Our inspection and microscopy customers must refocus on a sample by moving it up and down in very fine steps.
We need a piezo-driven vertical nanopositioning stage that carries the sample or its chuck.

1. Volume: 150 a year. Aim: 3,000 euros each with sensor and cables, and at most 10,000 euros of tooling.
2. Travel: at least 0.9 mm under closed-loop control at room temperature, in steps of 50 nm.
3. The platform tilts by no more than 100 µrad over the travel.
4. Payload up to 60 N. Lifting off a chuck can pull upward with 120 N. Neither may do damage.
5. Stiffness at the platform at least 0.3 N/µm; first resonance without payload at least 150 Hz.
6. Room: 140 x 70 x 28 mm, cables apart. Mass at most 1.2 kg without cables.
7. The machine plate has four M3 screws from below, on 100 mm along the stage and 50 mm across. Payloads take four M3 screws from above, on 50 mm along and 56 mm across. Customers use payload screws of mixed lengths. Nothing may stand below the mounting face.
8. At rest, the top faces of all units are within 0.1 mm of the same height.
9. Our amplifier gives -30 to +150 V and 0.2 A peak, and must drive the full travel at 10 Hz. It has input cards for strain gauges and for capacitive sensors.
10. The rack is 1.2 m away. Cables leave at the rear and survive a 40 N tug.
11. Clean air, 10 to 40 °C, scanning all day. No lubricant and no wear particles.
12. We are a precision-mechanics firm with turning, milling, grinding and erosion. Sheet metal, casting, moulding, printing, heat treatment and catalogue parts come from suppliers.

---

## What the stage has to survive

The brief asks for 60 N down, 120 N up and 10 to 40 °C. I rate the stage a step higher: 75 N down, 150 N up, 10 N sideways and 5 to 50 °C. Clean air and 50 nm steps rule out sliding and rolling guides, so all motion has to be elastic bending.

The amplifier limits the ceramic. A full 180 V swing at 10 Hz draws π x 10 x C x 180, so 0.2 A allows 35 µF. A catalogue stack of 10 x 10 x 90 mm has 30 µF and by that rating draws 0.17 A. It grows 140 µm when free, with a stiffness of 40 N/µm.

## Getting 1 mm from 0.14 mm

| Layout | Result at the brief's limits | Verdict |
|---|---|---|
| Stack directly under the platform | 0.9 mm needs about 580 mm of ceramic; 28 mm is available | loses |
| Lever | a 60 mm arm turns 15 mrad for 0.9 mm, so the platform needs a second guide | loses |
| Bridge with single sloping links | the platform can pitch under an off-centre load | loses |
| Bridge with paired sloping links | each pair is a parallelogram, so platform and end blocks stay level | chosen |

The stack lies flat and pushes two end blocks apart. Lower links let the end blocks sink, and upper links let the platform sink by as much again.

The links slope 1 in 10, which gives a gain of 10. The stack works against 8.4 N/µm of preload bands and 5.5 N/µm of hinges, so travel is 140 x 40 / 53.9 x 10 = 1.04 mm. A gain of 5 could never pass 0.7 mm. Stiffness falls with the square of the gain: 53.9 / 10² = 0.54 N/µm with rigid links, but only 0.24 at a gain of 15. Stretch in the real links brings my estimate down to 0.40 at rest. As the platform sinks, the links flatten and the gain rises, which costs stiffness. With 60 N at full voltage it is about 1.0 mm down, and the rise of each link has shrunk from 3.07 to 2.57 mm: 0.40 x (2.57 / 3.07)² = 0.28.

## Hinges and stops

Eight links have sixteen hinges, each 0.35 mm thick and 2.2 mm long, with R0.2 roots. Hinge centres are 30.7 mm apart. With 75 N, full voltage and cold, the platform falls about 1.2 mm. Each link then turns 0.6 / 30.7 = 0.0195 rad, and bending stress is 196,000 x 0.35 x 0.0195 / (2 x 2.2) = 304 MPa. I expect about 440 MPa at the roots, against a yield of 1,000.

The platform's boss lands on the base's pedestal after 1.3 mm. The end blocks have 0.7 mm below them and have then used 0.65.

## Keeping the ceramic compressed

Ceramic cracks in tension, so it needs preload. The body's hinges can't supply it: 1,600 N / 5.5 N/µm is 0.29 mm, which would drop the platform by 2.9 mm. A separate frame with two thin bands does it on the bench. Stretched by 0.19 mm, it gives 8,400 x 0.19 = 1,600 N, or 16 MPa on the stack. The two bands, 0.5 x 3.6 mm at the waist, then carry 440 MPa, and about 700 at the lowest rated position, against a yield of 1,000.

What takes preload away:
- Payload and platform weight: 77 x 10 x 40 / 53.9 = 570 N.
- -30 V: 23 µm x 10.3 N/µm = 240 N.
- 30 K of warmth: 36 µm x 10.3 N/µm = 370 N.

About 420 N remains with all three. The preload shim is bonded to the stack but dry in its seat, so an overload opens that joint and doesn't pull the ceramic.

## Steel against ceramic

Steel grows with warmth and the ceramic shrinks slightly. Over 90 mm, 17-4PH gives a mismatch of 1.2 µm/K; aluminium would give 2.3. Titanium would give a little less, but the price aim rules out its plate. With steel, the platform rises 8 to 9 µm/K in open loop. The servo corrects this and spends travel on it.

## Measuring the platform itself

A strain gauge on the stack is cheaper, but doesn't see the links stretch. At 60 N that hides 60 / 0.40 - 60 / 0.54 = 39 µm. I choose a capacitive button probe. A target bridge hangs from the boss and passes under the column, so the probe reads on the platform's centre line. The gap is 1.5 mm at rest, and 0.2 mm is left when the boss lands. At the highest rated position it is about 2.3 mm, inside the probe's 2.5 mm range.

## Height without tight tolerances

The gain also multiplies length errors: 0.01 mm in the cavity moves the platform 0.1 mm. Holding that over 105 mm would break the price aim. A graded shim at each end of the column takes up the error instead. A step of 0.005 mm moves the platform 0.05 mm.

## Pieces and how they are made

At 150 a year, milling, wire erosion and laser cutting need only fixtures. Laser cutting and ageing go to suppliers.

| Piece | Material | Process and what it asks |
|---|---|---|
| Flexure body | 17-4PH | milled, tapped, aged, ground, then wire cut; slits run through the full width, cavity opens below |
| Preload frame | 17-4PH | milled, tapped, aged, ends ground, then wire cut; no welds |
| Preload shim | 301 spring steel | laser cut, ground to suit each stack |
| Height shims, 2 | 301 spring steel | laser cut, lapped to graded thicknesses |
| Sensor target | 17-4PH | milled, aged, ground; open channel |
| Probe holder | 17-4PH | milled, aged, ground; open cable slot |
| Cable clamp | 303 | milled from bar; open grooves |
| Cover | 304 | laser cut from 2 mm sheet, countersunk |

Target and holder are of the body's steel, so the measuring loop grows together. Stack, probe, screws, earth washer and both 1.5 m cables are bought.

## Order of assembly

1. Grind the preload shim to suit the stack. Stretch the frame in a jig on a flat plate, insert stack and shim, and release. Measure the stretch, then wick in epoxy at both ends of the ceramic.
2. Splice the drive cable to the stack's leads.
3. With the body upside down, lay the column on its ledges. Spread the end blocks, insert the height shims and tighten the end screws. Change shims until the height is right.
4. Fit the earth screw and lug, then the target.
5. Lock the probe in its holder on the bench, then fit holder, clamp and cover.
6. Calibrate.

## Check against the brief

- **Cost and tooling:** not costed; quotes and shop hours must be added up before release. Catalogue stack and probe, steel instead of titanium, graded shims and no dedicated moulds or dies serve the aim.
- **Travel 0.9 mm:** 1.04 mm calculated, 1.00 mm used (0.84 down, 0.16 up); to be tested.
- **50 nm steps, 100 µrad:** to be tested.
- **60 N down, 120 N up:** to be tested at the hinge roots and preload bands; by calculation the ceramic stays compressed at the higher rating.
- **0.3 N/µm, 150 Hz:** estimated at 0.40 and 185 at rest, but stiffness is missed at the lowest position, with 0.28. The links must become steeper: a gain of 9.5 gives 0.40 x (10 / 9.5)² = 0.44 at rest, about 0.32 at the lowest position and still about 0.95 mm of travel. Resonance without payload falls to about 160 at full voltage; both are to be tested. The platform is hollowed to a 1.2 mm skin to help the resonance.
- **Room:** met, 125 x 62.5 x 25.1 mm; about 25.9 high when pulled up hot.
- **Mass:** met, about 1.0 kg.
- **Fixings:** met. Payload threads are 3.15 mm long including the lead-in. Below them 3.8 mm holes let screws reach up to 23 mm deep. Cover and clamp sit 0.4 mm above the mounting face.
- **Equal height:** set at assembly in steps of 0.05 mm, without payload and at one temperature; the ceramic's hysteresis, typically a tenth of the stroke, could use up the 0.1 mm, so the controller must always reach 0 V from the same side. What it then adds at 0 V is to be tested.
- **Amplifier:** to be tested. A sine would miss: 0.17 A by the rated capacitance, which rises at full swing, typically by half, and then asks for about 0.25 A. So the controller runs the 10 Hz scan as a triangle with corners rounded over 25 ms, the time of one swing with 6 kg on 0.40 N/µm; with sharper corners a heavy payload would ring. Over the brief's 0.9 mm, which takes 162 of the 180 V, this scan asks for about 2 x 10 x 45 µF x 162 V / 0.75 = 0.19 A, as the corners fill half the time at half the speed. With the steeper links 0.9 mm takes 171 V; corners of 23 ms, one swing at 0.44 N/µm, then keep the current at about 0.20 A, with no margin; this current, and the ringing left with payloads up to 60 N, are to be tested.
- **Cables:** length met, 1.5 m for 1.2 m; exit met, both leave the rear face. The 40 N tug is to be tested.
- **Environment:** met for lubricant; nothing slides in use. Temperature isn't shown: scanning heats the stack with about 1 W in a nearly closed cavity, and how warm it gets at 40 °C has to be worked out. The life of hinges and preload bands under all-day scanning is to be tested.

Weak spots I accept: a fixed focus window that must hold from 10 to 40 °C loses about 0.25 mm of travel to drift. The slits are open to dirt. Without voltage the platform doesn't hold its position. Changing the column means recalibrating.

Open points:
- Release waits until the scan's current and its ringing have been measured over 0.9 mm at 10 Hz, with payloads up to 60 N.
- It also waits for the steeper links, the stack's temperature and the costing.

design.py (build123d, millimetres) builds the pieces and their assembly, and ends with product, the parts list, where each made piece names the folder of its shop programs. Its other words: bodies: what moves as one, the first standing still; joins: how the copies of a body hold; joints: a tree, each at 0 in the pose drawn; couples: gears, screws, belts and cables; springs: their two ends; order: each copy with the way it comes from, and how far; show: about six seconds of the product at work; stands: false if it is held, hung or bolted down; mounted: what a wall, door or bench holds; flexes: a piece that bends as the hinge; carries: the load of its use; yearly: how many are made in a year; spec: the ratings, loads, sizes and flows of such a product; harnesses: wires and cables with their ends, holds and runs, cut to length.

FILE: design.py
"""Vertical piezo flexure stage: a preloaded piezo column spreads a one-piece bridge and lowers its platform."""
from math import dist

from build123d import *


# Body
LENGTH, WIDTH, HEIGHT = 125, 62.5, 25.1
BLOCK_TOP, EDGE_CHAMFER = 21.9, 0.7
AXIS_Z = 15.7  # the middle slit and the piezo column

# Bridge amplifier; heights count from the middle slit
LINK_IN, LINK_OUT = 19.25, 47.75
GAIN = 10  # the links slope 1 in 10
PAIR_RISE, PAIR_PITCH = 1.85, 2.3  # middle of a link pair at its outer end; from hinge to hinge in a pair
HINGE_T, HINGE_L, ROOT_R = 0.35, 2.2, 0.2
SLIT, BOSS_SLIT, WINDOW = 0.45, 0.9, 1.4
MID_GAP, MID_GAP_OUT = 1.3, 0.5  # under overload the boss lands on the pedestal
DECK, STOP_GAP = 6.7, 0.7  # inner faces of platform and base; their slits at the end blocks
PAD_W, PAD_H = 4.2, 0.45  # ribs that lengthen the payload threads to 3.15
TRAVEL_DOWN, TRAVEL_UP = 0.84, 0.16  # at +150 V and at -30 V

# Fixings, M3 x 0.5 to ISO 261
PAYLOAD_HOLES = [(x, y) for x in (-25, 25) for y in (-28, 28)]
RELIEF_D, RELIEF_Z = 3.8, AXIS_Z + DECK - PAD_H - SLIT / 2  # a payload screw of any length passes the links freely
BASE_HOLES = [(x, y) for x in (-50, 50) for y in (-25, 25)]
BASE_THREAD, SMALL_THREAD = 6, 4.7
TAP_DRILL, CLEARANCE, COUNTERBORE = {2: 1.6, 3: 2.5}, {2: 2.4, 3: 3.4}, {2: 4.2, 3: 5.8}
RUN_ON, COUNTERSINK = 0.8, 4.5  # drilled beyond a blind thread; for the head of an ISO 10642 M2
END_SCREW_Y, END_BORE_DEPTH = (-3.5, 3.5), 3.5

# Piezo column: 140 um free stroke and 40 N/um, against 8.4 N/um of bands and 5.5 N/um of hinges
STACK_W, STACK_L = 10, 90
TERMINAL_D, TERMINAL_H, TERMINAL_X, TERMINAL_DROP = 2.5, 0.5, 32, 3.5
FRAME_L, FRAME_W = 104.7, 15  # as fitted
STRETCH, STACK_GIVE = 0.19, 0.04  # the preload of 1600 N lengthens the free frame and shortens the stack
PRELOAD_SHIM_T = 0.64  # ground to suit the measured stack
SEATS_L = STACK_L - STACK_GIVE + PRELOAD_SHIM_T
SEAT_W, SEAT_DEPTH, SEAT_RELIEF = STACK_W + 0.1, 1.2, 0.45
STACK_X = -PRELOAD_SHIM_T / 2
OPENING_R, CAP_CHAMFER, CAP_THREAD = 0.8, 1, 4.3
BAND_T, BAND_WAIST, SCOOP_L, SCOOP_R = 0.5, 3.6, 94, 12
HEIGHT_SHIM_T = 0.4  # graded 0.34 to 0.46; a step of 0.005 sets the platform by 0.05
TAB_L, TAB_W, TAB_R, TAB_HOLE, TAB_HOLE_AT = 6.5, 5, 1, 2, (-9, 0)

# Rooms milled from below; the cavity's ends break through the end blocks as notches
NOTCH_L, CAVITY_END_W = 103, 15
CORNER_R = 3.5  # for a cutter that reaches the cavity's floor
CAVITY_L, CAVITY_W, CAVITY_STRAIGHT = FRAME_L + 2 * HEIGHT_SHIM_T, 26, 82
MOUTH_L, SKIN = 107, 1.2
CAVITY_STEPS = {"mouth": (MOUTH_L, AXIS_Z - DECK + STOP_GAP / 2),  # clears the tabs of the height shims
                "cavity": (CAVITY_L, AXIS_Z + STACK_W / 2),  # ends in the ledges that seat column and shims
                "notches": (NOTCH_L, AXIS_Z + DECK)}
BAY_L, BAY_W = 16, 40
LEDGE_L, LEDGE_Z = 48, 7
SUNK, PLAY = 0.4, 0.2

# Position sensor
TARGET_HOLES = [(0, -16), (0, 16)]
TARGET_L, TARGET_W, TARGET_SPAN, TARGET_WEB, TARGET_GRIP = 14, 39, 25, 1.5, 4.2
PROBE_D, PROBE_H, PROBE_GAP = 12, 3.5, 1.5  # rated loads and temperatures take the gap from 0.3 to 2.3
PROBE_SEAT_D, SHOULDER_D = 12.1, 8
PROBE_Z, TARGET_Z = LEDGE_Z - PROBE_H, LEDGE_Z + PROBE_GAP
BOSS_Z = AXIS_Z + MID_GAP / 2
TARGET_H = BOSS_Z - TARGET_Z
HOLDER_L, HOLDER_W, HOLDER_T, HOLDER_CUT, PLATE_R = 29, 39, 4.4, 16, 3
EARTH_AT, *HOLDER_HOLES = [(x, y) for x in (11, -11) for y in (-16, 16)]  # all in the pedestal
HOLDER_Z = LEDGE_Z - HOLDER_T
COAX_SLOT_W, COAX_SLOT_DEPTH = 4, 3.4
LOCK_L, LOCK_RELIEF, LOCK_Z = 5, 3.5, 2.4

# Cover, cables and their clamp
COVER_L, COVER_W, COVER_T = 110, 43, 2
COVER_HOLES = [(x, y) for x in (-40, 40) for y in (-17, 17)]
COAX_D, DRIVE_D = 2.5, 3  # both come ready made with their plugs; only their first stretch is laid
COAX_X, DRIVE_X = 0, 17  # they leave the rear face of the base
SLEEVE_T, SLEEVE_OUT = 0.3, 10  # the clamp grips each cable by a sleeve, which also eases its bend outside
SQUEEZE = {COAX_D: 0.4, DRIVE_D: 0.7}  # a groove is so much shallower and wider than its sleeved cable
LUG_T, WASHER_D, WASHER_BORE, WASHER_T = 0.8, 4.5, 2.2, 0.3  # the earth point
CLAMP_L, CLAMP_W, CLAMP_X, FLARE = 32, 9.5, 5.5, 1
CLAMP_Y, CLAMP_H = (WIDTH - CLAMP_W) / 2, LEDGE_Z - SUNK
CLAMP_HOLES = [(-12, 0), (5, 0)]
GATE_HOLES = [(CLAMP_X + x, CLAMP_Y) for x, _ in CLAMP_HOLES]
GROOVES = [(x - CLAMP_X, d + 2 * SLEEVE_T, SQUEEZE[d]) for x, d in ((COAX_X, COAX_D), (DRIVE_X, DRIVE_D))]

UP = (Align.CENTER, Align.CENTER, Align.MIN)
DOWN = (Align.CENTER, Align.CENTER, Align.MAX)
FLIP = Rot(180, 0, 0)


def on_link(x, offset):
    """A point of the side face, offset from the sloping middle line of a link pair."""
    return x, PAIR_RISE + (LINK_OUT - x) / GAIN + offset


def along_link(x0, x1, low, high):
    return on_link(x0, low), on_link(x1, low), on_link(x1, high), on_link(x0, high)


def slit_profile():
    """The slits that part platform, links, end blocks and base, and leave sixteen hinges."""
    near, far = (PAIR_PITCH - HINGE_T) / 2, (PAIR_PITCH + HINGE_T) / 2
    root_in, root_out, block = LINK_IN - HINGE_L, LINK_OUT + HINGE_L, LINK_OUT + SLIT
    pad_x = PAYLOAD_HOLES[-1][0]
    with BuildSketch() as slits:
        # between the two links of a pair
        Polygon(*along_link(LINK_IN, LINK_OUT, -SLIT / 2, SLIT / 2), align=None)
        Polygon(*along_link(LINK_IN - WINDOW, LINK_IN, -near, near), align=None)
        Polygon(*along_link(LINK_OUT, block, -near, near), align=None)
        for low in (-near, near - SLIT):
            Polygon(*along_link(root_in, LINK_IN, low, low + SLIT), align=None)
            Polygon(*along_link(LINK_OUT, root_out, low, low + SLIT), align=None)
        # the middle slit and its branch beside the boss
        Polygon((0, 0), (root_out, 0), on_link(root_out, -far), on_link(LINK_OUT, -far), (LINK_OUT, MID_GAP_OUT / 2),
                (LINK_IN, MID_GAP / 2), on_link(LINK_IN, -far), on_link(root_in, -far), on_link(root_in, -far - SLIT),
                on_link(LINK_IN - BOSS_SLIT, -far - SLIT), (LINK_IN - BOSS_SLIT, MID_GAP / 2), (0, MID_GAP / 2), align=None)
        # the outer slit and its branch beside the end block
        Polygon(on_link(root_in, far), on_link(LINK_IN, far), (LINK_IN, DECK - SLIT), (LINK_OUT, DECK - STOP_GAP),
                on_link(LINK_OUT, far), on_link(root_out, far), on_link(root_out, far + SLIT), on_link(block, far + SLIT),
                (block, DECK), (root_in, DECK), align=None)
        mirror(about=Plane.XZ)
        with Locations((LINK_OUT, -DECK)):
            Rectangle(LENGTH / 2 - LINK_OUT + 1, STOP_GAP, align=Align.MIN)
        with Locations((pad_x, DECK)):
            Rectangle(PAD_W + 2 * SLIT, PAD_H + SLIT, align=(Align.CENTER, Align.MAX))
            Rectangle(PAD_W, PAD_H, align=(Align.CENTER, Align.MAX), mode=Mode.SUBTRACT)
        # the blind ends of the slits, and the corners in which the hinges meet their links
        for root in (root_in, root_out):
            fillet(slits.vertices().filter_by_position(Axis.X, root - 0.01, root + 0.01), ROOT_R)
        corners = [on_link(x, offset) for x in (LINK_IN, LINK_OUT) for offset in (-far, -near, near, far)]
        fillet([v for v in slits.vertices() if any(dist((v.X, abs(v.Y)), c) < 0.01 for c in corners)], ROOT_R)
        mirror(about=Plane.YZ)
    return slits.sketch


def cavity_corners(length):
    half = [(CAVITY_STRAIGHT / 2, -CAVITY_W / 2), (length / 2, -CAVITY_END_W / 2),
            (length / 2, CAVITY_END_W / 2), (CAVITY_STRAIGHT / 2, CAVITY_W / 2)]
    return half + [(-x, -y) for x, y in half]


def holder_corners():
    """A plate on three screws; its fourth corner makes room for the earth lug."""
    x, y = HOLDER_L / 2, HOLDER_W / 2
    return [(-x, -y), (x - HOLDER_CUT, -y), (x, HOLDER_CUT - y), (x, y), (-x, y)]


def opening_corners(length):
    """The frame's opening as (x, y, radius): a seat in each cap, relieved for the stack's corners."""
    floor, band, lip = length / 2, FRAME_W / 2 - BAND_T, SEAT_W / 2
    face, neck, relief = floor - SEAT_DEPTH, floor - SEAT_RELIEF, lip + SEAT_RELIEF
    quarter = [(floor, relief, ROOT_R), (neck, relief, ROOT_R), (neck, lip, 0), (face, lip, 0), (face, band, OPENING_R)]
    half = [(x, -y, r) for x, y, r in reversed(quarter)] + quarter
    return half + [(-x, -y, r) for x, y, r in half]


def shim_corners():
    """A tongue between the end screws, two shoulders below them and a tab, as (x, y, radius)."""
    edge, screw = STACK_W / 2, CLEARANCE[3] / 2
    tongue = END_SCREW_Y[1] - screw
    half = [(edge, tongue, 0), (-screw, tongue, screw), (-screw, edge, 0), (-edge, edge, 0),
            (-edge, TAB_W / 2, TAB_R), (-edge - TAB_L, TAB_W / 2, TAB_R)]
    return half + [(x, -y, r) for x, y, r in reversed(half)]


def rounded(corners):
    with BuildSketch() as outline:
        Polygon(*[(x, y) for x, y, _ in corners], align=None)
        for x, y, radius in corners:
            if radius:
                fillet(outline.vertices().sort_by_distance((x, y, 0))[0], radius)
    return outline.sketch


def tapped(d, depth):
    """The sizes of a blind thread and of its drilled run-on, for CounterBoreHole."""
    return TAP_DRILL[d] / 2, d / 2, depth, depth + RUN_ON


def from_below(places, z):
    return [Pos(x, y, z) * FLIP for x, y in places]


def on_ends(x, z=AXIS_Z):
    """The places of the four end screws, their z pointing outward."""
    return [Pos(side * x, y, z) * Rot(0, side * 90, 0) for side in (-1, 1) for y in END_SCREW_Y]


def make_flexure_body():
    slits = slit_profile()
    with BuildPart() as body:
        with BuildSketch(Plane.XZ) as side:
            Rectangle(LENGTH, BLOCK_TOP, align=(Align.CENTER, Align.MIN))
            chamfer(side.vertices().group_by(Axis.Y)[-1], EDGE_CHAMFER)
            Rectangle(2 * LINK_OUT, HEIGHT, align=(Align.CENTER, Align.MIN))
            chamfer(side.vertices().group_by(Axis.Y)[-1], EDGE_CHAMFER)
            with Locations((0, AXIS_Z)):
                add(slits, mode=Mode.SUBTRACT)
        extrude(amount=WIDTH / 2, both=True)
        # cavity for the column
        for length, depth in CAVITY_STEPS.values():
            with BuildSketch() as cavity:
                Polygon(*cavity_corners(length), align=None)
                fillet(cavity.vertices(), CORNER_R)
            extrude(amount=depth, mode=Mode.SUBTRACT)
        # hollow that lightens the platform, bay for the target, ledge for the probe holder, recess for the cover
        for length, width, depth in ((CAVITY_STRAIGHT, CAVITY_W, HEIGHT - SKIN), (BAY_L, BAY_W, AXIS_Z), (LEDGE_L, BAY_W, LEDGE_Z),
                                     (COVER_L + 2 * PLAY, COVER_W + 2 * PLAY, SUNK + COVER_T)):
            with BuildSketch():
                RectangleRounded(length, width, CORNER_R)
            extrude(amount=depth, mode=Mode.SUBTRACT)
        with Locations((CLAMP_X, 0)):  # gate for the cables
            Box(CLAMP_L + 2 * PLAY, WIDTH, LEDGE_Z, align=(Align.CENTER, Align.MIN, Align.MIN), mode=Mode.SUBTRACT)
        # fixings
        with Locations(*from_below(PAYLOAD_HOLES, 0)):
            CounterBoreHole(3 / 2, RELIEF_D / 2, RELIEF_Z)  # M3 in the platform only
        with Locations(*from_below(BASE_HOLES, 0)):
            CounterBoreHole(*tapped(3, BASE_THREAD))
        with Locations(*[Pos(x, y, HEIGHT) for x, y in PAYLOAD_HOLES], *from_below(BASE_HOLES, 0)):
            CounterSinkHole(TAP_DRILL[3] / 2, CLEARANCE[3] / 2, 1, 90)
        with Locations(*from_below(COVER_HOLES, SUNK + COVER_T), *from_below([*HOLDER_HOLES, EARTH_AT], LEDGE_Z),
                       *from_below(GATE_HOLES, LEDGE_Z), *from_below(TARGET_HOLES, BOSS_Z)):
            CounterBoreHole(*tapped(2, SMALL_THREAD))
        with Locations(*TARGET_HOLES):
            Hole(TAP_DRILL[2] / 2)
        with Locations(*on_ends(LENGTH / 2)):
            CounterBoreHole(CLEARANCE[3] / 2, COUNTERBORE[3] / 2, END_BORE_DEPTH, (LENGTH - CAVITY_L) / 2 + 1)
    return body.part


def make_preload_frame():
    """Two end caps and the two thin bands between them, in one piece; a seat in each cap centres the stack."""
    opening = rounded(opening_corners(SEATS_L))
    with BuildPart() as frame:
        with BuildSketch() as plan:
            Rectangle(FRAME_L, FRAME_W)
            chamfer(plan.vertices(), CAP_CHAMFER)
            add(opening, mode=Mode.SUBTRACT)
        extrude(amount=STACK_W / 2, both=True)
        with BuildSketch(Plane.XZ):
            with Locations((0, BAND_WAIST / 2)):
                RectangleRounded(SCOOP_L, 3 * SCOOP_R, SCOOP_R, align=(Align.CENTER, Align.MIN))
            mirror(about=Plane.XZ)
        extrude(amount=FRAME_W, both=True, mode=Mode.SUBTRACT)
        with Locations(*on_ends(FRAME_L / 2, 0)):
            CounterBoreHole(*tapped(3, CAP_THREAD))
    return frame.part


def make_preload_shim():
    with BuildPart() as shim:
        Box(STACK_W, STACK_W, PRELOAD_SHIM_T, align=UP)
    return shim.part


def make_height_shim():
    """A comb between frame and end block; its tab draws it out while the two end screws are only slackened."""
    outline = rounded(shim_corners())
    with BuildPart() as shim:
        with BuildSketch():
            add(outline)
            with Locations(TAB_HOLE_AT):
                Circle(TAB_HOLE / 2, mode=Mode.SUBTRACT)
        extrude(amount=HEIGHT_SHIM_T)
    return shim.part


def make_sensor_target():
    """Hangs from the platform's boss and passes under the column; the probe reads its underside."""
    with BuildPart() as target:
        with BuildSketch():
            RectangleRounded(TARGET_L, TARGET_W, PLATE_R)
        extrude(amount=TARGET_H)
        with Locations((0, 0, TARGET_WEB)):
            Box(TARGET_L, TARGET_SPAN, TARGET_H, align=UP, mode=Mode.SUBTRACT)
        with Locations(*from_below(TARGET_HOLES, 0)):
            CounterBoreHole(CLEARANCE[2] / 2, COUNTERBORE[2] / 2, TARGET_H - TARGET_GRIP)
    return target.part


def make_probe_holder():
    with BuildPart() as holder:
        with BuildSketch() as outline:
            Polygon(*holder_corners(), align=None)
            fillet(outline.vertices(), PLATE_R)
        extrude(amount=HOLDER_T)
        with Locations((0, 0, HOLDER_T)):
            CounterBoreHole(SHOULDER_D / 2, PROBE_SEAT_D / 2, PROBE_H)  # the probe stands on the shoulder
            Box(COAX_SLOT_W, HOLDER_W, COAX_SLOT_DEPTH, align=(Align.CENTER, Align.MIN, Align.MAX), mode=Mode.SUBTRACT)
        with Locations(*from_below(HOLDER_HOLES, 0)):
            CounterSinkHole(CLEARANCE[2] / 2, COUNTERSINK / 2, counter_sink_angle=90)
        with Locations(Pos(-HOLDER_L / 2, 0, LOCK_Z) * Rot(0, -90, 0)):
            CounterBoreHole(1, CLEARANCE[2] / 2, LOCK_RELIEF, HOLDER_L / 2)  # M2
    return holder.part


def make_cable_clamp():
    with BuildPart() as clamp:
        Box(CLAMP_L, CLAMP_W, CLAMP_H, align=UP)
        for x, d, squeeze in GROOVES:
            with Locations((x, 0, CLAMP_H)):
                Box(d + squeeze, CLAMP_W, d - squeeze, align=DOWN, mode=Mode.SUBTRACT)
        chamfer(clamp.edges().filter_by(Axis.Z).group_by(Axis.Y)[-1].sort_by(Axis.X)[1:-1], FLARE)  # the grooves' mouths
        with Locations(*from_below(CLAMP_HOLES, 0)):
            CounterSinkHole(CLEARANCE[2] / 2, COUNTERSINK / 2, counter_sink_angle=90)
    return clamp.part


def make_cover():
    with BuildPart() as cover:
        with BuildSketch():
            RectangleRounded(COVER_L, COVER_W, CORNER_R)
        extrude(amount=COVER_T)
        with Locations(*from_below(COVER_HOLES, 0)):
            CounterSinkHole(CLEARANCE[2] / 2, COUNTERSINK / 2, counter_sink_angle=90)
    return cover.part


def make_piezo_stack():
    """Only its inactive end plates stand in the seats."""
    with BuildPart() as stack:
        Box(STACK_L, STACK_W, STACK_W)
        with Locations((TERMINAL_X, 0, -TERMINAL_DROP)):
            Cylinder(TERMINAL_D / 2, STACK_W + 2 * TERMINAL_H, rotation=(90, 0, 0))  # the coated root of each lead
    return stack.part


def make_probe():
    with BuildPart() as probe:
        Cylinder(PROBE_D / 2, PROBE_H, align=UP)
        chamfer(probe.edges().filter_by(GeomType.CIRCLE), 0.2)
    return probe.part


def make_lock_washer():
    with BuildPart() as washer:
        Cylinder(WASHER_D / 2, WASHER_T, align=UP)
        Hole(WASHER_BORE / 2)
    return washer.part


def make_screw(d, length, key, head_d=0, head_h=0, countersunk=False):
    """A hexagon socket screw with a cap head, a countersunk head or none."""
    with BuildPart() as screw:
        Cylinder(d / 2, length, align=DOWN)
        chamfer(screw.edges().sort_by(Axis.Z)[0], 0.12 * d)
        if countersunk:
            Cone(d / 2, head_d / 2, (head_d - d) / 2, align=DOWN)
        elif head_h:
            Cylinder(head_d / 2, head_h, align=UP)
        with BuildSketch(Plane.XY.offset(head_h)):
            RegularPolygon(key / 2, 6, major_radius=False)
        extrude(amount=-d / 2, mode=Mode.SUBTRACT)
    return screw.part


if __name__ == "__main__":
    shim = make_height_shim()
    cap_m3x10, cap_m2x8, cap_m2x5 = make_screw(3, 10, 2.5, 5.5, 3), make_screw(2, 8, 1.5, 3.8, 2), make_screw(2, 5, 1.5, 3.8, 2)
    sunk_m2x10, sunk_m2x8, sunk_m2x6 = (make_screw(2, length, 1.3, COUNTERSINK, countersunk=True) for length in (10, 8, 6))
    assembly = Compound(children=[
        Location() * make_flexure_body(),  # Flexure body-1
        Pos(STACK_X, 0, AXIS_Z) * make_piezo_stack(),  # Piezo stack-1
        Pos(0, 0, AXIS_Z) * make_preload_frame(),  # Preload frame-1
        Pos(STACK_X + STACK_L / 2, 0, AXIS_Z) * Rot(0, 90, 0) * make_preload_shim(),  # Preload shim-1
        *[Rot(0, 0, turn) * Pos(CAVITY_L / 2, 0, AXIS_Z) * Rot(0, -90, 0) * shim for turn in (180, 0)],  # Height shim
        *[place * cap_m3x10 for place in on_ends(LENGTH / 2 - END_BORE_DEPTH)],  # End screw
        Pos(0, 0, TARGET_Z) * make_sensor_target(),  # Sensor target-1
        *[place * cap_m2x8 for place in from_below(TARGET_HOLES, BOSS_Z - TARGET_GRIP)],  # Target screw
        Pos(0, 0, HOLDER_Z) * make_probe_holder(),  # Probe holder-1
        Pos(0, 0, PROBE_Z) * make_probe(),  # Probe-1
        Pos(-PROBE_D / 2 - LOCK_L, 0, HOLDER_Z + LOCK_Z) * Rot(0, -90, 0) * make_screw(2, LOCK_L, 0.9),  # Probe set screw-1
        *[place * sunk_m2x8 for place in from_below(HOLDER_HOLES, HOLDER_Z)],  # Holder screw
        Pos(*EARTH_AT, LEDGE_Z - WASHER_T) * make_lock_washer(),  # Earth lock washer-1
        Pos(*EARTH_AT, LEDGE_Z - WASHER_T - LUG_T) * FLIP * cap_m2x5,  # Earth screw-1
        Pos(CLAMP_X, CLAMP_Y, SUNK) * make_cable_clamp(),  # Cable clamp-1
        *[place * sunk_m2x10 for place in from_below(GATE_HOLES, SUNK)],  # Clamp screw
        Pos(0, 0, SUNK) * make_cover(),  # Cover-1
        *[place * sunk_m2x6 for place in from_below(COVER_HOLES, SUNK)],  # Cover screw
    ])


def copies(name, count):
    return [f"{name}-{i + 1}" for i in range(count)]


BODY, BELOW, INWARD = "Flexure body-1", [0, 0, -1], [0, -1, 0]
COLUMN = ["Preload frame-1", "Piezo stack-1", "Preload shim-1"]
# The lower links let end blocks and column sink by half the travel, and the upper links the platform by as much again.
SINK_SHARE = 0.5
SLIDES = [("sink", "column", SINK_SHARE), ("lift", "platform", 1)]


def in_clamp(x, d, y=CLAMP_Y):
    return [x, y, LEDGE_Z - (d + 2 * SLEEVE_T - SQUEEZE[d]) / 2]


def sleeved(x, d, length, end):
    """The holds and the run of a cable's sleeve, from outside through the clamp to the cable's inner end."""
    outside, lean = CLAMP_W / 2 + SLEEVE_OUT, 2
    holds = {"sleeve tip": {"at": in_clamp(x - lean, d, CLAMP_Y + outside), "along": INWARD},
             "clamp": {"by": "Cable clamp-1", "after": "Cable clamp-1", "at": in_clamp(x, d), "along": INWARD}}
    return holds, {"via": ["sleeve tip", round(outside), "clamp", length, end], "cover": "sleeve"}


def drive_harness():
    """The black cable is spliced to the stack's leads on the bench; its screen earths the body.
    Its plug has pin 1 PZ+, pin 2 PZ-, shell PE"""
    jacket = 10
    holds, sleeve = sleeved(DRIVE_X, DRIVE_D, jacket, "split")
    ends = {"amplifier": {"by": "open", "at": [-70, 68, 12], "out": [1, 0, 0]},
            "split": {"by": "strip", "at": [DRIVE_X, CLAMP_Y - jacket, LEDGE_Z - DRIVE_D / 2 - SLEEVE_T], "along": INWARD},
            "earth": {"on": "Earth lock washer-1", "by": "ring M2", "at": [*EARTH_AT, LEDGE_Z - WASHER_T], "out": [1, 1, 0],
                      "row": BELOW, "after": "Earth lock washer-1"}}
    runs = [["amplifier", 106, [-5, 74, 10], "sleeve tip"], sleeve, ["split", 28, "earth"]]
    wires = [["PE", "split.3", "earth.1", "AWG28 PTFE green-yellow"]]
    for s, pole, net, pin, colour, core in ((1, "plus", "PZ+", 1, "red", 21), (-1, "minus", "PZ-", 2, "black", 26)):
        splice, x = f"{pole} splice", STACK_X + TERMINAL_X
        ends[splice] = {"by": "splice", "at": [x - 2, 3 * s, 5], "along": [1, 0, 0]}
        ends[pole] = {"on": "Piezo stack-1", "by": "lead", "out": [0, s, 0], "at": [x, s * (STACK_W / 2 + TERMINAL_H), AXIS_Z - TERMINAL_DROP]}
        runs += [["split", core, splice, 28, [x + 9, 7 * s, 7], pole]]
        wires += [[net, f"split.{pin}", f"{splice}.1", f"AWG28 flex {colour}", 0.2],
                  [net, f"{splice}.1", f"{pole}.1", f"AWG28 PTFE {colour}", 0.2]]
    return {"name": "Drive", "after": "@stack", "ends": ends, "holds": holds, "runs": runs, "wires": wires,
            "cables": [{"kind": "2x0.08 screened cable 300 V black, ready made 1.5 m with push-pull plug",
                        "d": DRIVE_D, "from": "amplifier", "to": "split",
                        "cores": [["PZ+", "1", "1", "red", 0.2], ["PZ-", "2", "2", "black", 0.2], ["PE", "3", "3", "screen", 0]]}]}


def sensor_harness():
    holds, sleeve = sleeved(COAX_X, COAX_D, CLAMP_Y - PROBE_D / 2, "probe")
    return {"name": "Sensor", "after": "Probe-1", "holds": holds,
            "ends": {"probe": {"on": "Probe-1", "by": "lead", "at": [COAX_X, PROBE_D / 2, PROBE_Z + PROBE_H / 2], "out": [0, 1, 0]},
                     "controller": {"by": "open", "at": [-70, 64, 2], "out": [1, 0, 0]}},
            "runs": [["controller", 82, [-22, 66, 4], "sleeve tip"], sleeve],
            "cables": [{"kind": "coax RG316 brown", "d": COAX_D, "from": "probe", "to": "controller"}]}


product = {
    "name": "Piezo Z-axis nanopositioning stage",
    "yearly": 150,
    "pieces": {
        "Flexure body": {"folder": "flexure_body", "material": "stainless steel 17-4PH", "finish": "stainless steel"},
        "Preload frame": {"folder": "preload_frame", "material": "stainless steel 17-4PH", "finish": "stainless steel"},
        "Preload shim": {"folder": "preload_shim", "material": "stainless spring steel 301", "finish": "stainless steel"},
        "Height shim": {"folder": "height_shim", "material": "stainless spring steel 301", "finish": "stainless steel"},
        "Sensor target": {"folder": "sensor_target", "material": "stainless steel 17-4PH", "finish": "stainless steel"},
        "Probe holder": {"folder": "probe_holder", "material": "stainless steel 17-4PH", "finish": "stainless steel"},
        "Cable clamp": {"folder": "cable_clamp", "material": "stainless steel 303", "finish": "stainless steel"},
        "Cover": {"folder": "cover", "material": "stainless steel 304", "finish": "stainless steel"},
        "Piezo stack": {"bought": "multilayer piezo stack 10 x 10 x 90, coated, with two leads, -30 to 150 V, 140 um, 30 uF, 1 W",
                        "material": "ceramic PZT", "finish": "dark green paint", "grams": 70},
        "Probe": {"bought": "capacitive button probe 12 x 3.5, range 2.5 mm, with 1.5 m of radial coax and SMA plug",
                  "material": "stainless steel 303", "finish": "stainless steel", "grams": 3},
        "End screw": {"bought": "ISO4762 M3x10", "finish": "stainless steel"},
        "Target screw": {"bought": "ISO4762 M2x8", "finish": "stainless steel"},
        "Earth screw": {"bought": "ISO4762 M2x5", "finish": "stainless steel"},
        "Earth lock washer": {"bought": "serrated lock washer DIN 6798 A2.2", "material": "stainless spring steel 301", "finish": "stainless steel"},
        "Probe set screw": {"bought": "ISO4026 M2x5", "finish": "stainless steel"},
        "Holder screw": {"bought": "ISO10642 M2x8", "finish": "stainless steel"},
        "Clamp screw": {"bought": "ISO10642 M2x10", "finish": "stainless steel"},
        "Cover screw": {"bought": "ISO10642 M2x6", "finish": "stainless steel"},
    },
    "bodies": {"base": [BODY],  # its underside stands still, its top goes with the platform
               "column": [*COLUMN, *copies("Height shim", 2), *copies("End screw", 4)],  # screwed to the end blocks
               "platform": ["Sensor target-1", *copies("Target screw", 2)]},  # screwed to the platform
    # Epoxy is wicked in only when the frame's stretch has been measured.
    # The shim stays dry in its seat, so that an overload can't pull on the ceramic.
    "joins": [*[[a, b, "glue"] for a, b in zip(COLUMN, COLUMN[1:])],
              *[[screw, "Preload frame-1", "glue"] for screw in copies("End screw", 4)],
              *[[screw, BODY, "glue"] for screw in copies("Target screw", 2)],
              ["Probe set screw-1", "Probe holder-1", "glue"]],
    # The amplifier's voltage limits end the ranges. Rated load and cold bring the fall to 1.22; under overload the boss lands at 1.3.
    "joints": [{"name": name, "type": "slide", "on": "base", "moves": moved, "flexes": BODY, "axis": [0, 0, 1],
                "at": [0, 0, AXIS_Z - on_link(LINK_IN, 0)[1]], "range": [-share * TRAVEL_DOWN, share * TRAVEL_UP]}
               for name, moved, share in SLIDES],
    "couples": [{"follows": "sink", "drive": "lift", "ratio": SINK_SHARE, "between": ["Preload frame-1", "Sensor target-1"]}],
    "springs": [{"copy": BODY, "from": ["base", [0, 0, 0]], "to": ["platform", [0, 0, HEIGHT]]}],
    "harnesses": [drive_harness(), sensor_harness()],
    "order": [
        {"put": [BODY]},
        {"group": "stack", "steps": [
            {"put": ["Piezo stack-1"]},
            {"put": ["Preload shim-1"], "from": [1, 0, 0], "travel": 10}]},
        {"group": "column", "steps": [
            {"put": ["Preload frame-1"]},
            {"put": ["@stack"], "from": BELOW, "travel": 15}]},  # on a flat plate, while a jig stretches the frame
        {"put": ["@column"], "from": BELOW, "travel": 30},  # onto its ledges, with the body upside down
        {"put": copies("Height shim", 2), "from": BELOW, "travel": 30},  # while a fixture spreads the end blocks
        {"put": ["End screw-1", "End screw-2"], "from": [-1, 0, 0], "travel": 20},
        {"put": ["End screw-3", "End screw-4"], "from": [1, 0, 0], "travel": 20},
        {"put": ["Earth lock washer-1"], "from": BELOW, "travel": 15},
        {"put": ["Earth screw-1"], "from": BELOW, "travel": 15},
        {"put": ["Sensor target-1"], "from": BELOW, "travel": 25},
        {"put": copies("Target screw", 2), "from": BELOW, "travel": 25},
        {"group": "sensor", "steps": [
            {"put": ["Probe holder-1"]},
            {"put": ["Probe-1"], "from": [0, 0, 1], "travel": 10},
            {"put": ["Probe set screw-1"], "from": [-1, 0, 0], "travel": 15}]},
        {"put": ["@sensor"], "from": BELOW, "travel": 15},
        {"put": copies("Holder screw", 3), "from": BELOW, "travel": 15},
        {"put": ["Cable clamp-1"], "from": BELOW, "travel": 15},
        {"put": copies("Clamp screw", 2), "from": BELOW, "travel": 15},
        {"put": ["Cover-1"], "from": BELOW, "travel": 15},
        {"put": copies("Cover screw", 4), "from": BELOW, "travel": 15}],
    "show": [{"move": {"lift": z}, "seconds": 1.2} for z in (-TRAVEL_DOWN, TRAVEL_UP, -TRAVEL_DOWN, TRAVEL_UP, 0)],
    "carries": [{"on": [BODY], "newtons": 75}],  # on its platform
    "spec": {"size": [LENGTH, WIDTH, HEIGHT], "grams": 1000, "volts": 150, "watts": 1, "range_c": [5, 50],
             "mates": [[BODY, "M3", [*PAYLOAD_HOLES[0], HEIGHT], [0, 0, 1]], [BODY, "M3", [*BASE_HOLES[0], 0], BELOW]],
             "loads": [{"on": BODY, "newtons": force, "way": way, "at": [0, 0, HEIGHT]}
                       for force, way in ((75, BELOW), (150, [0, 0, 1]), (10, [0, 1, 0]))]},
    "stands": False,
    "mounted": [BODY],
}
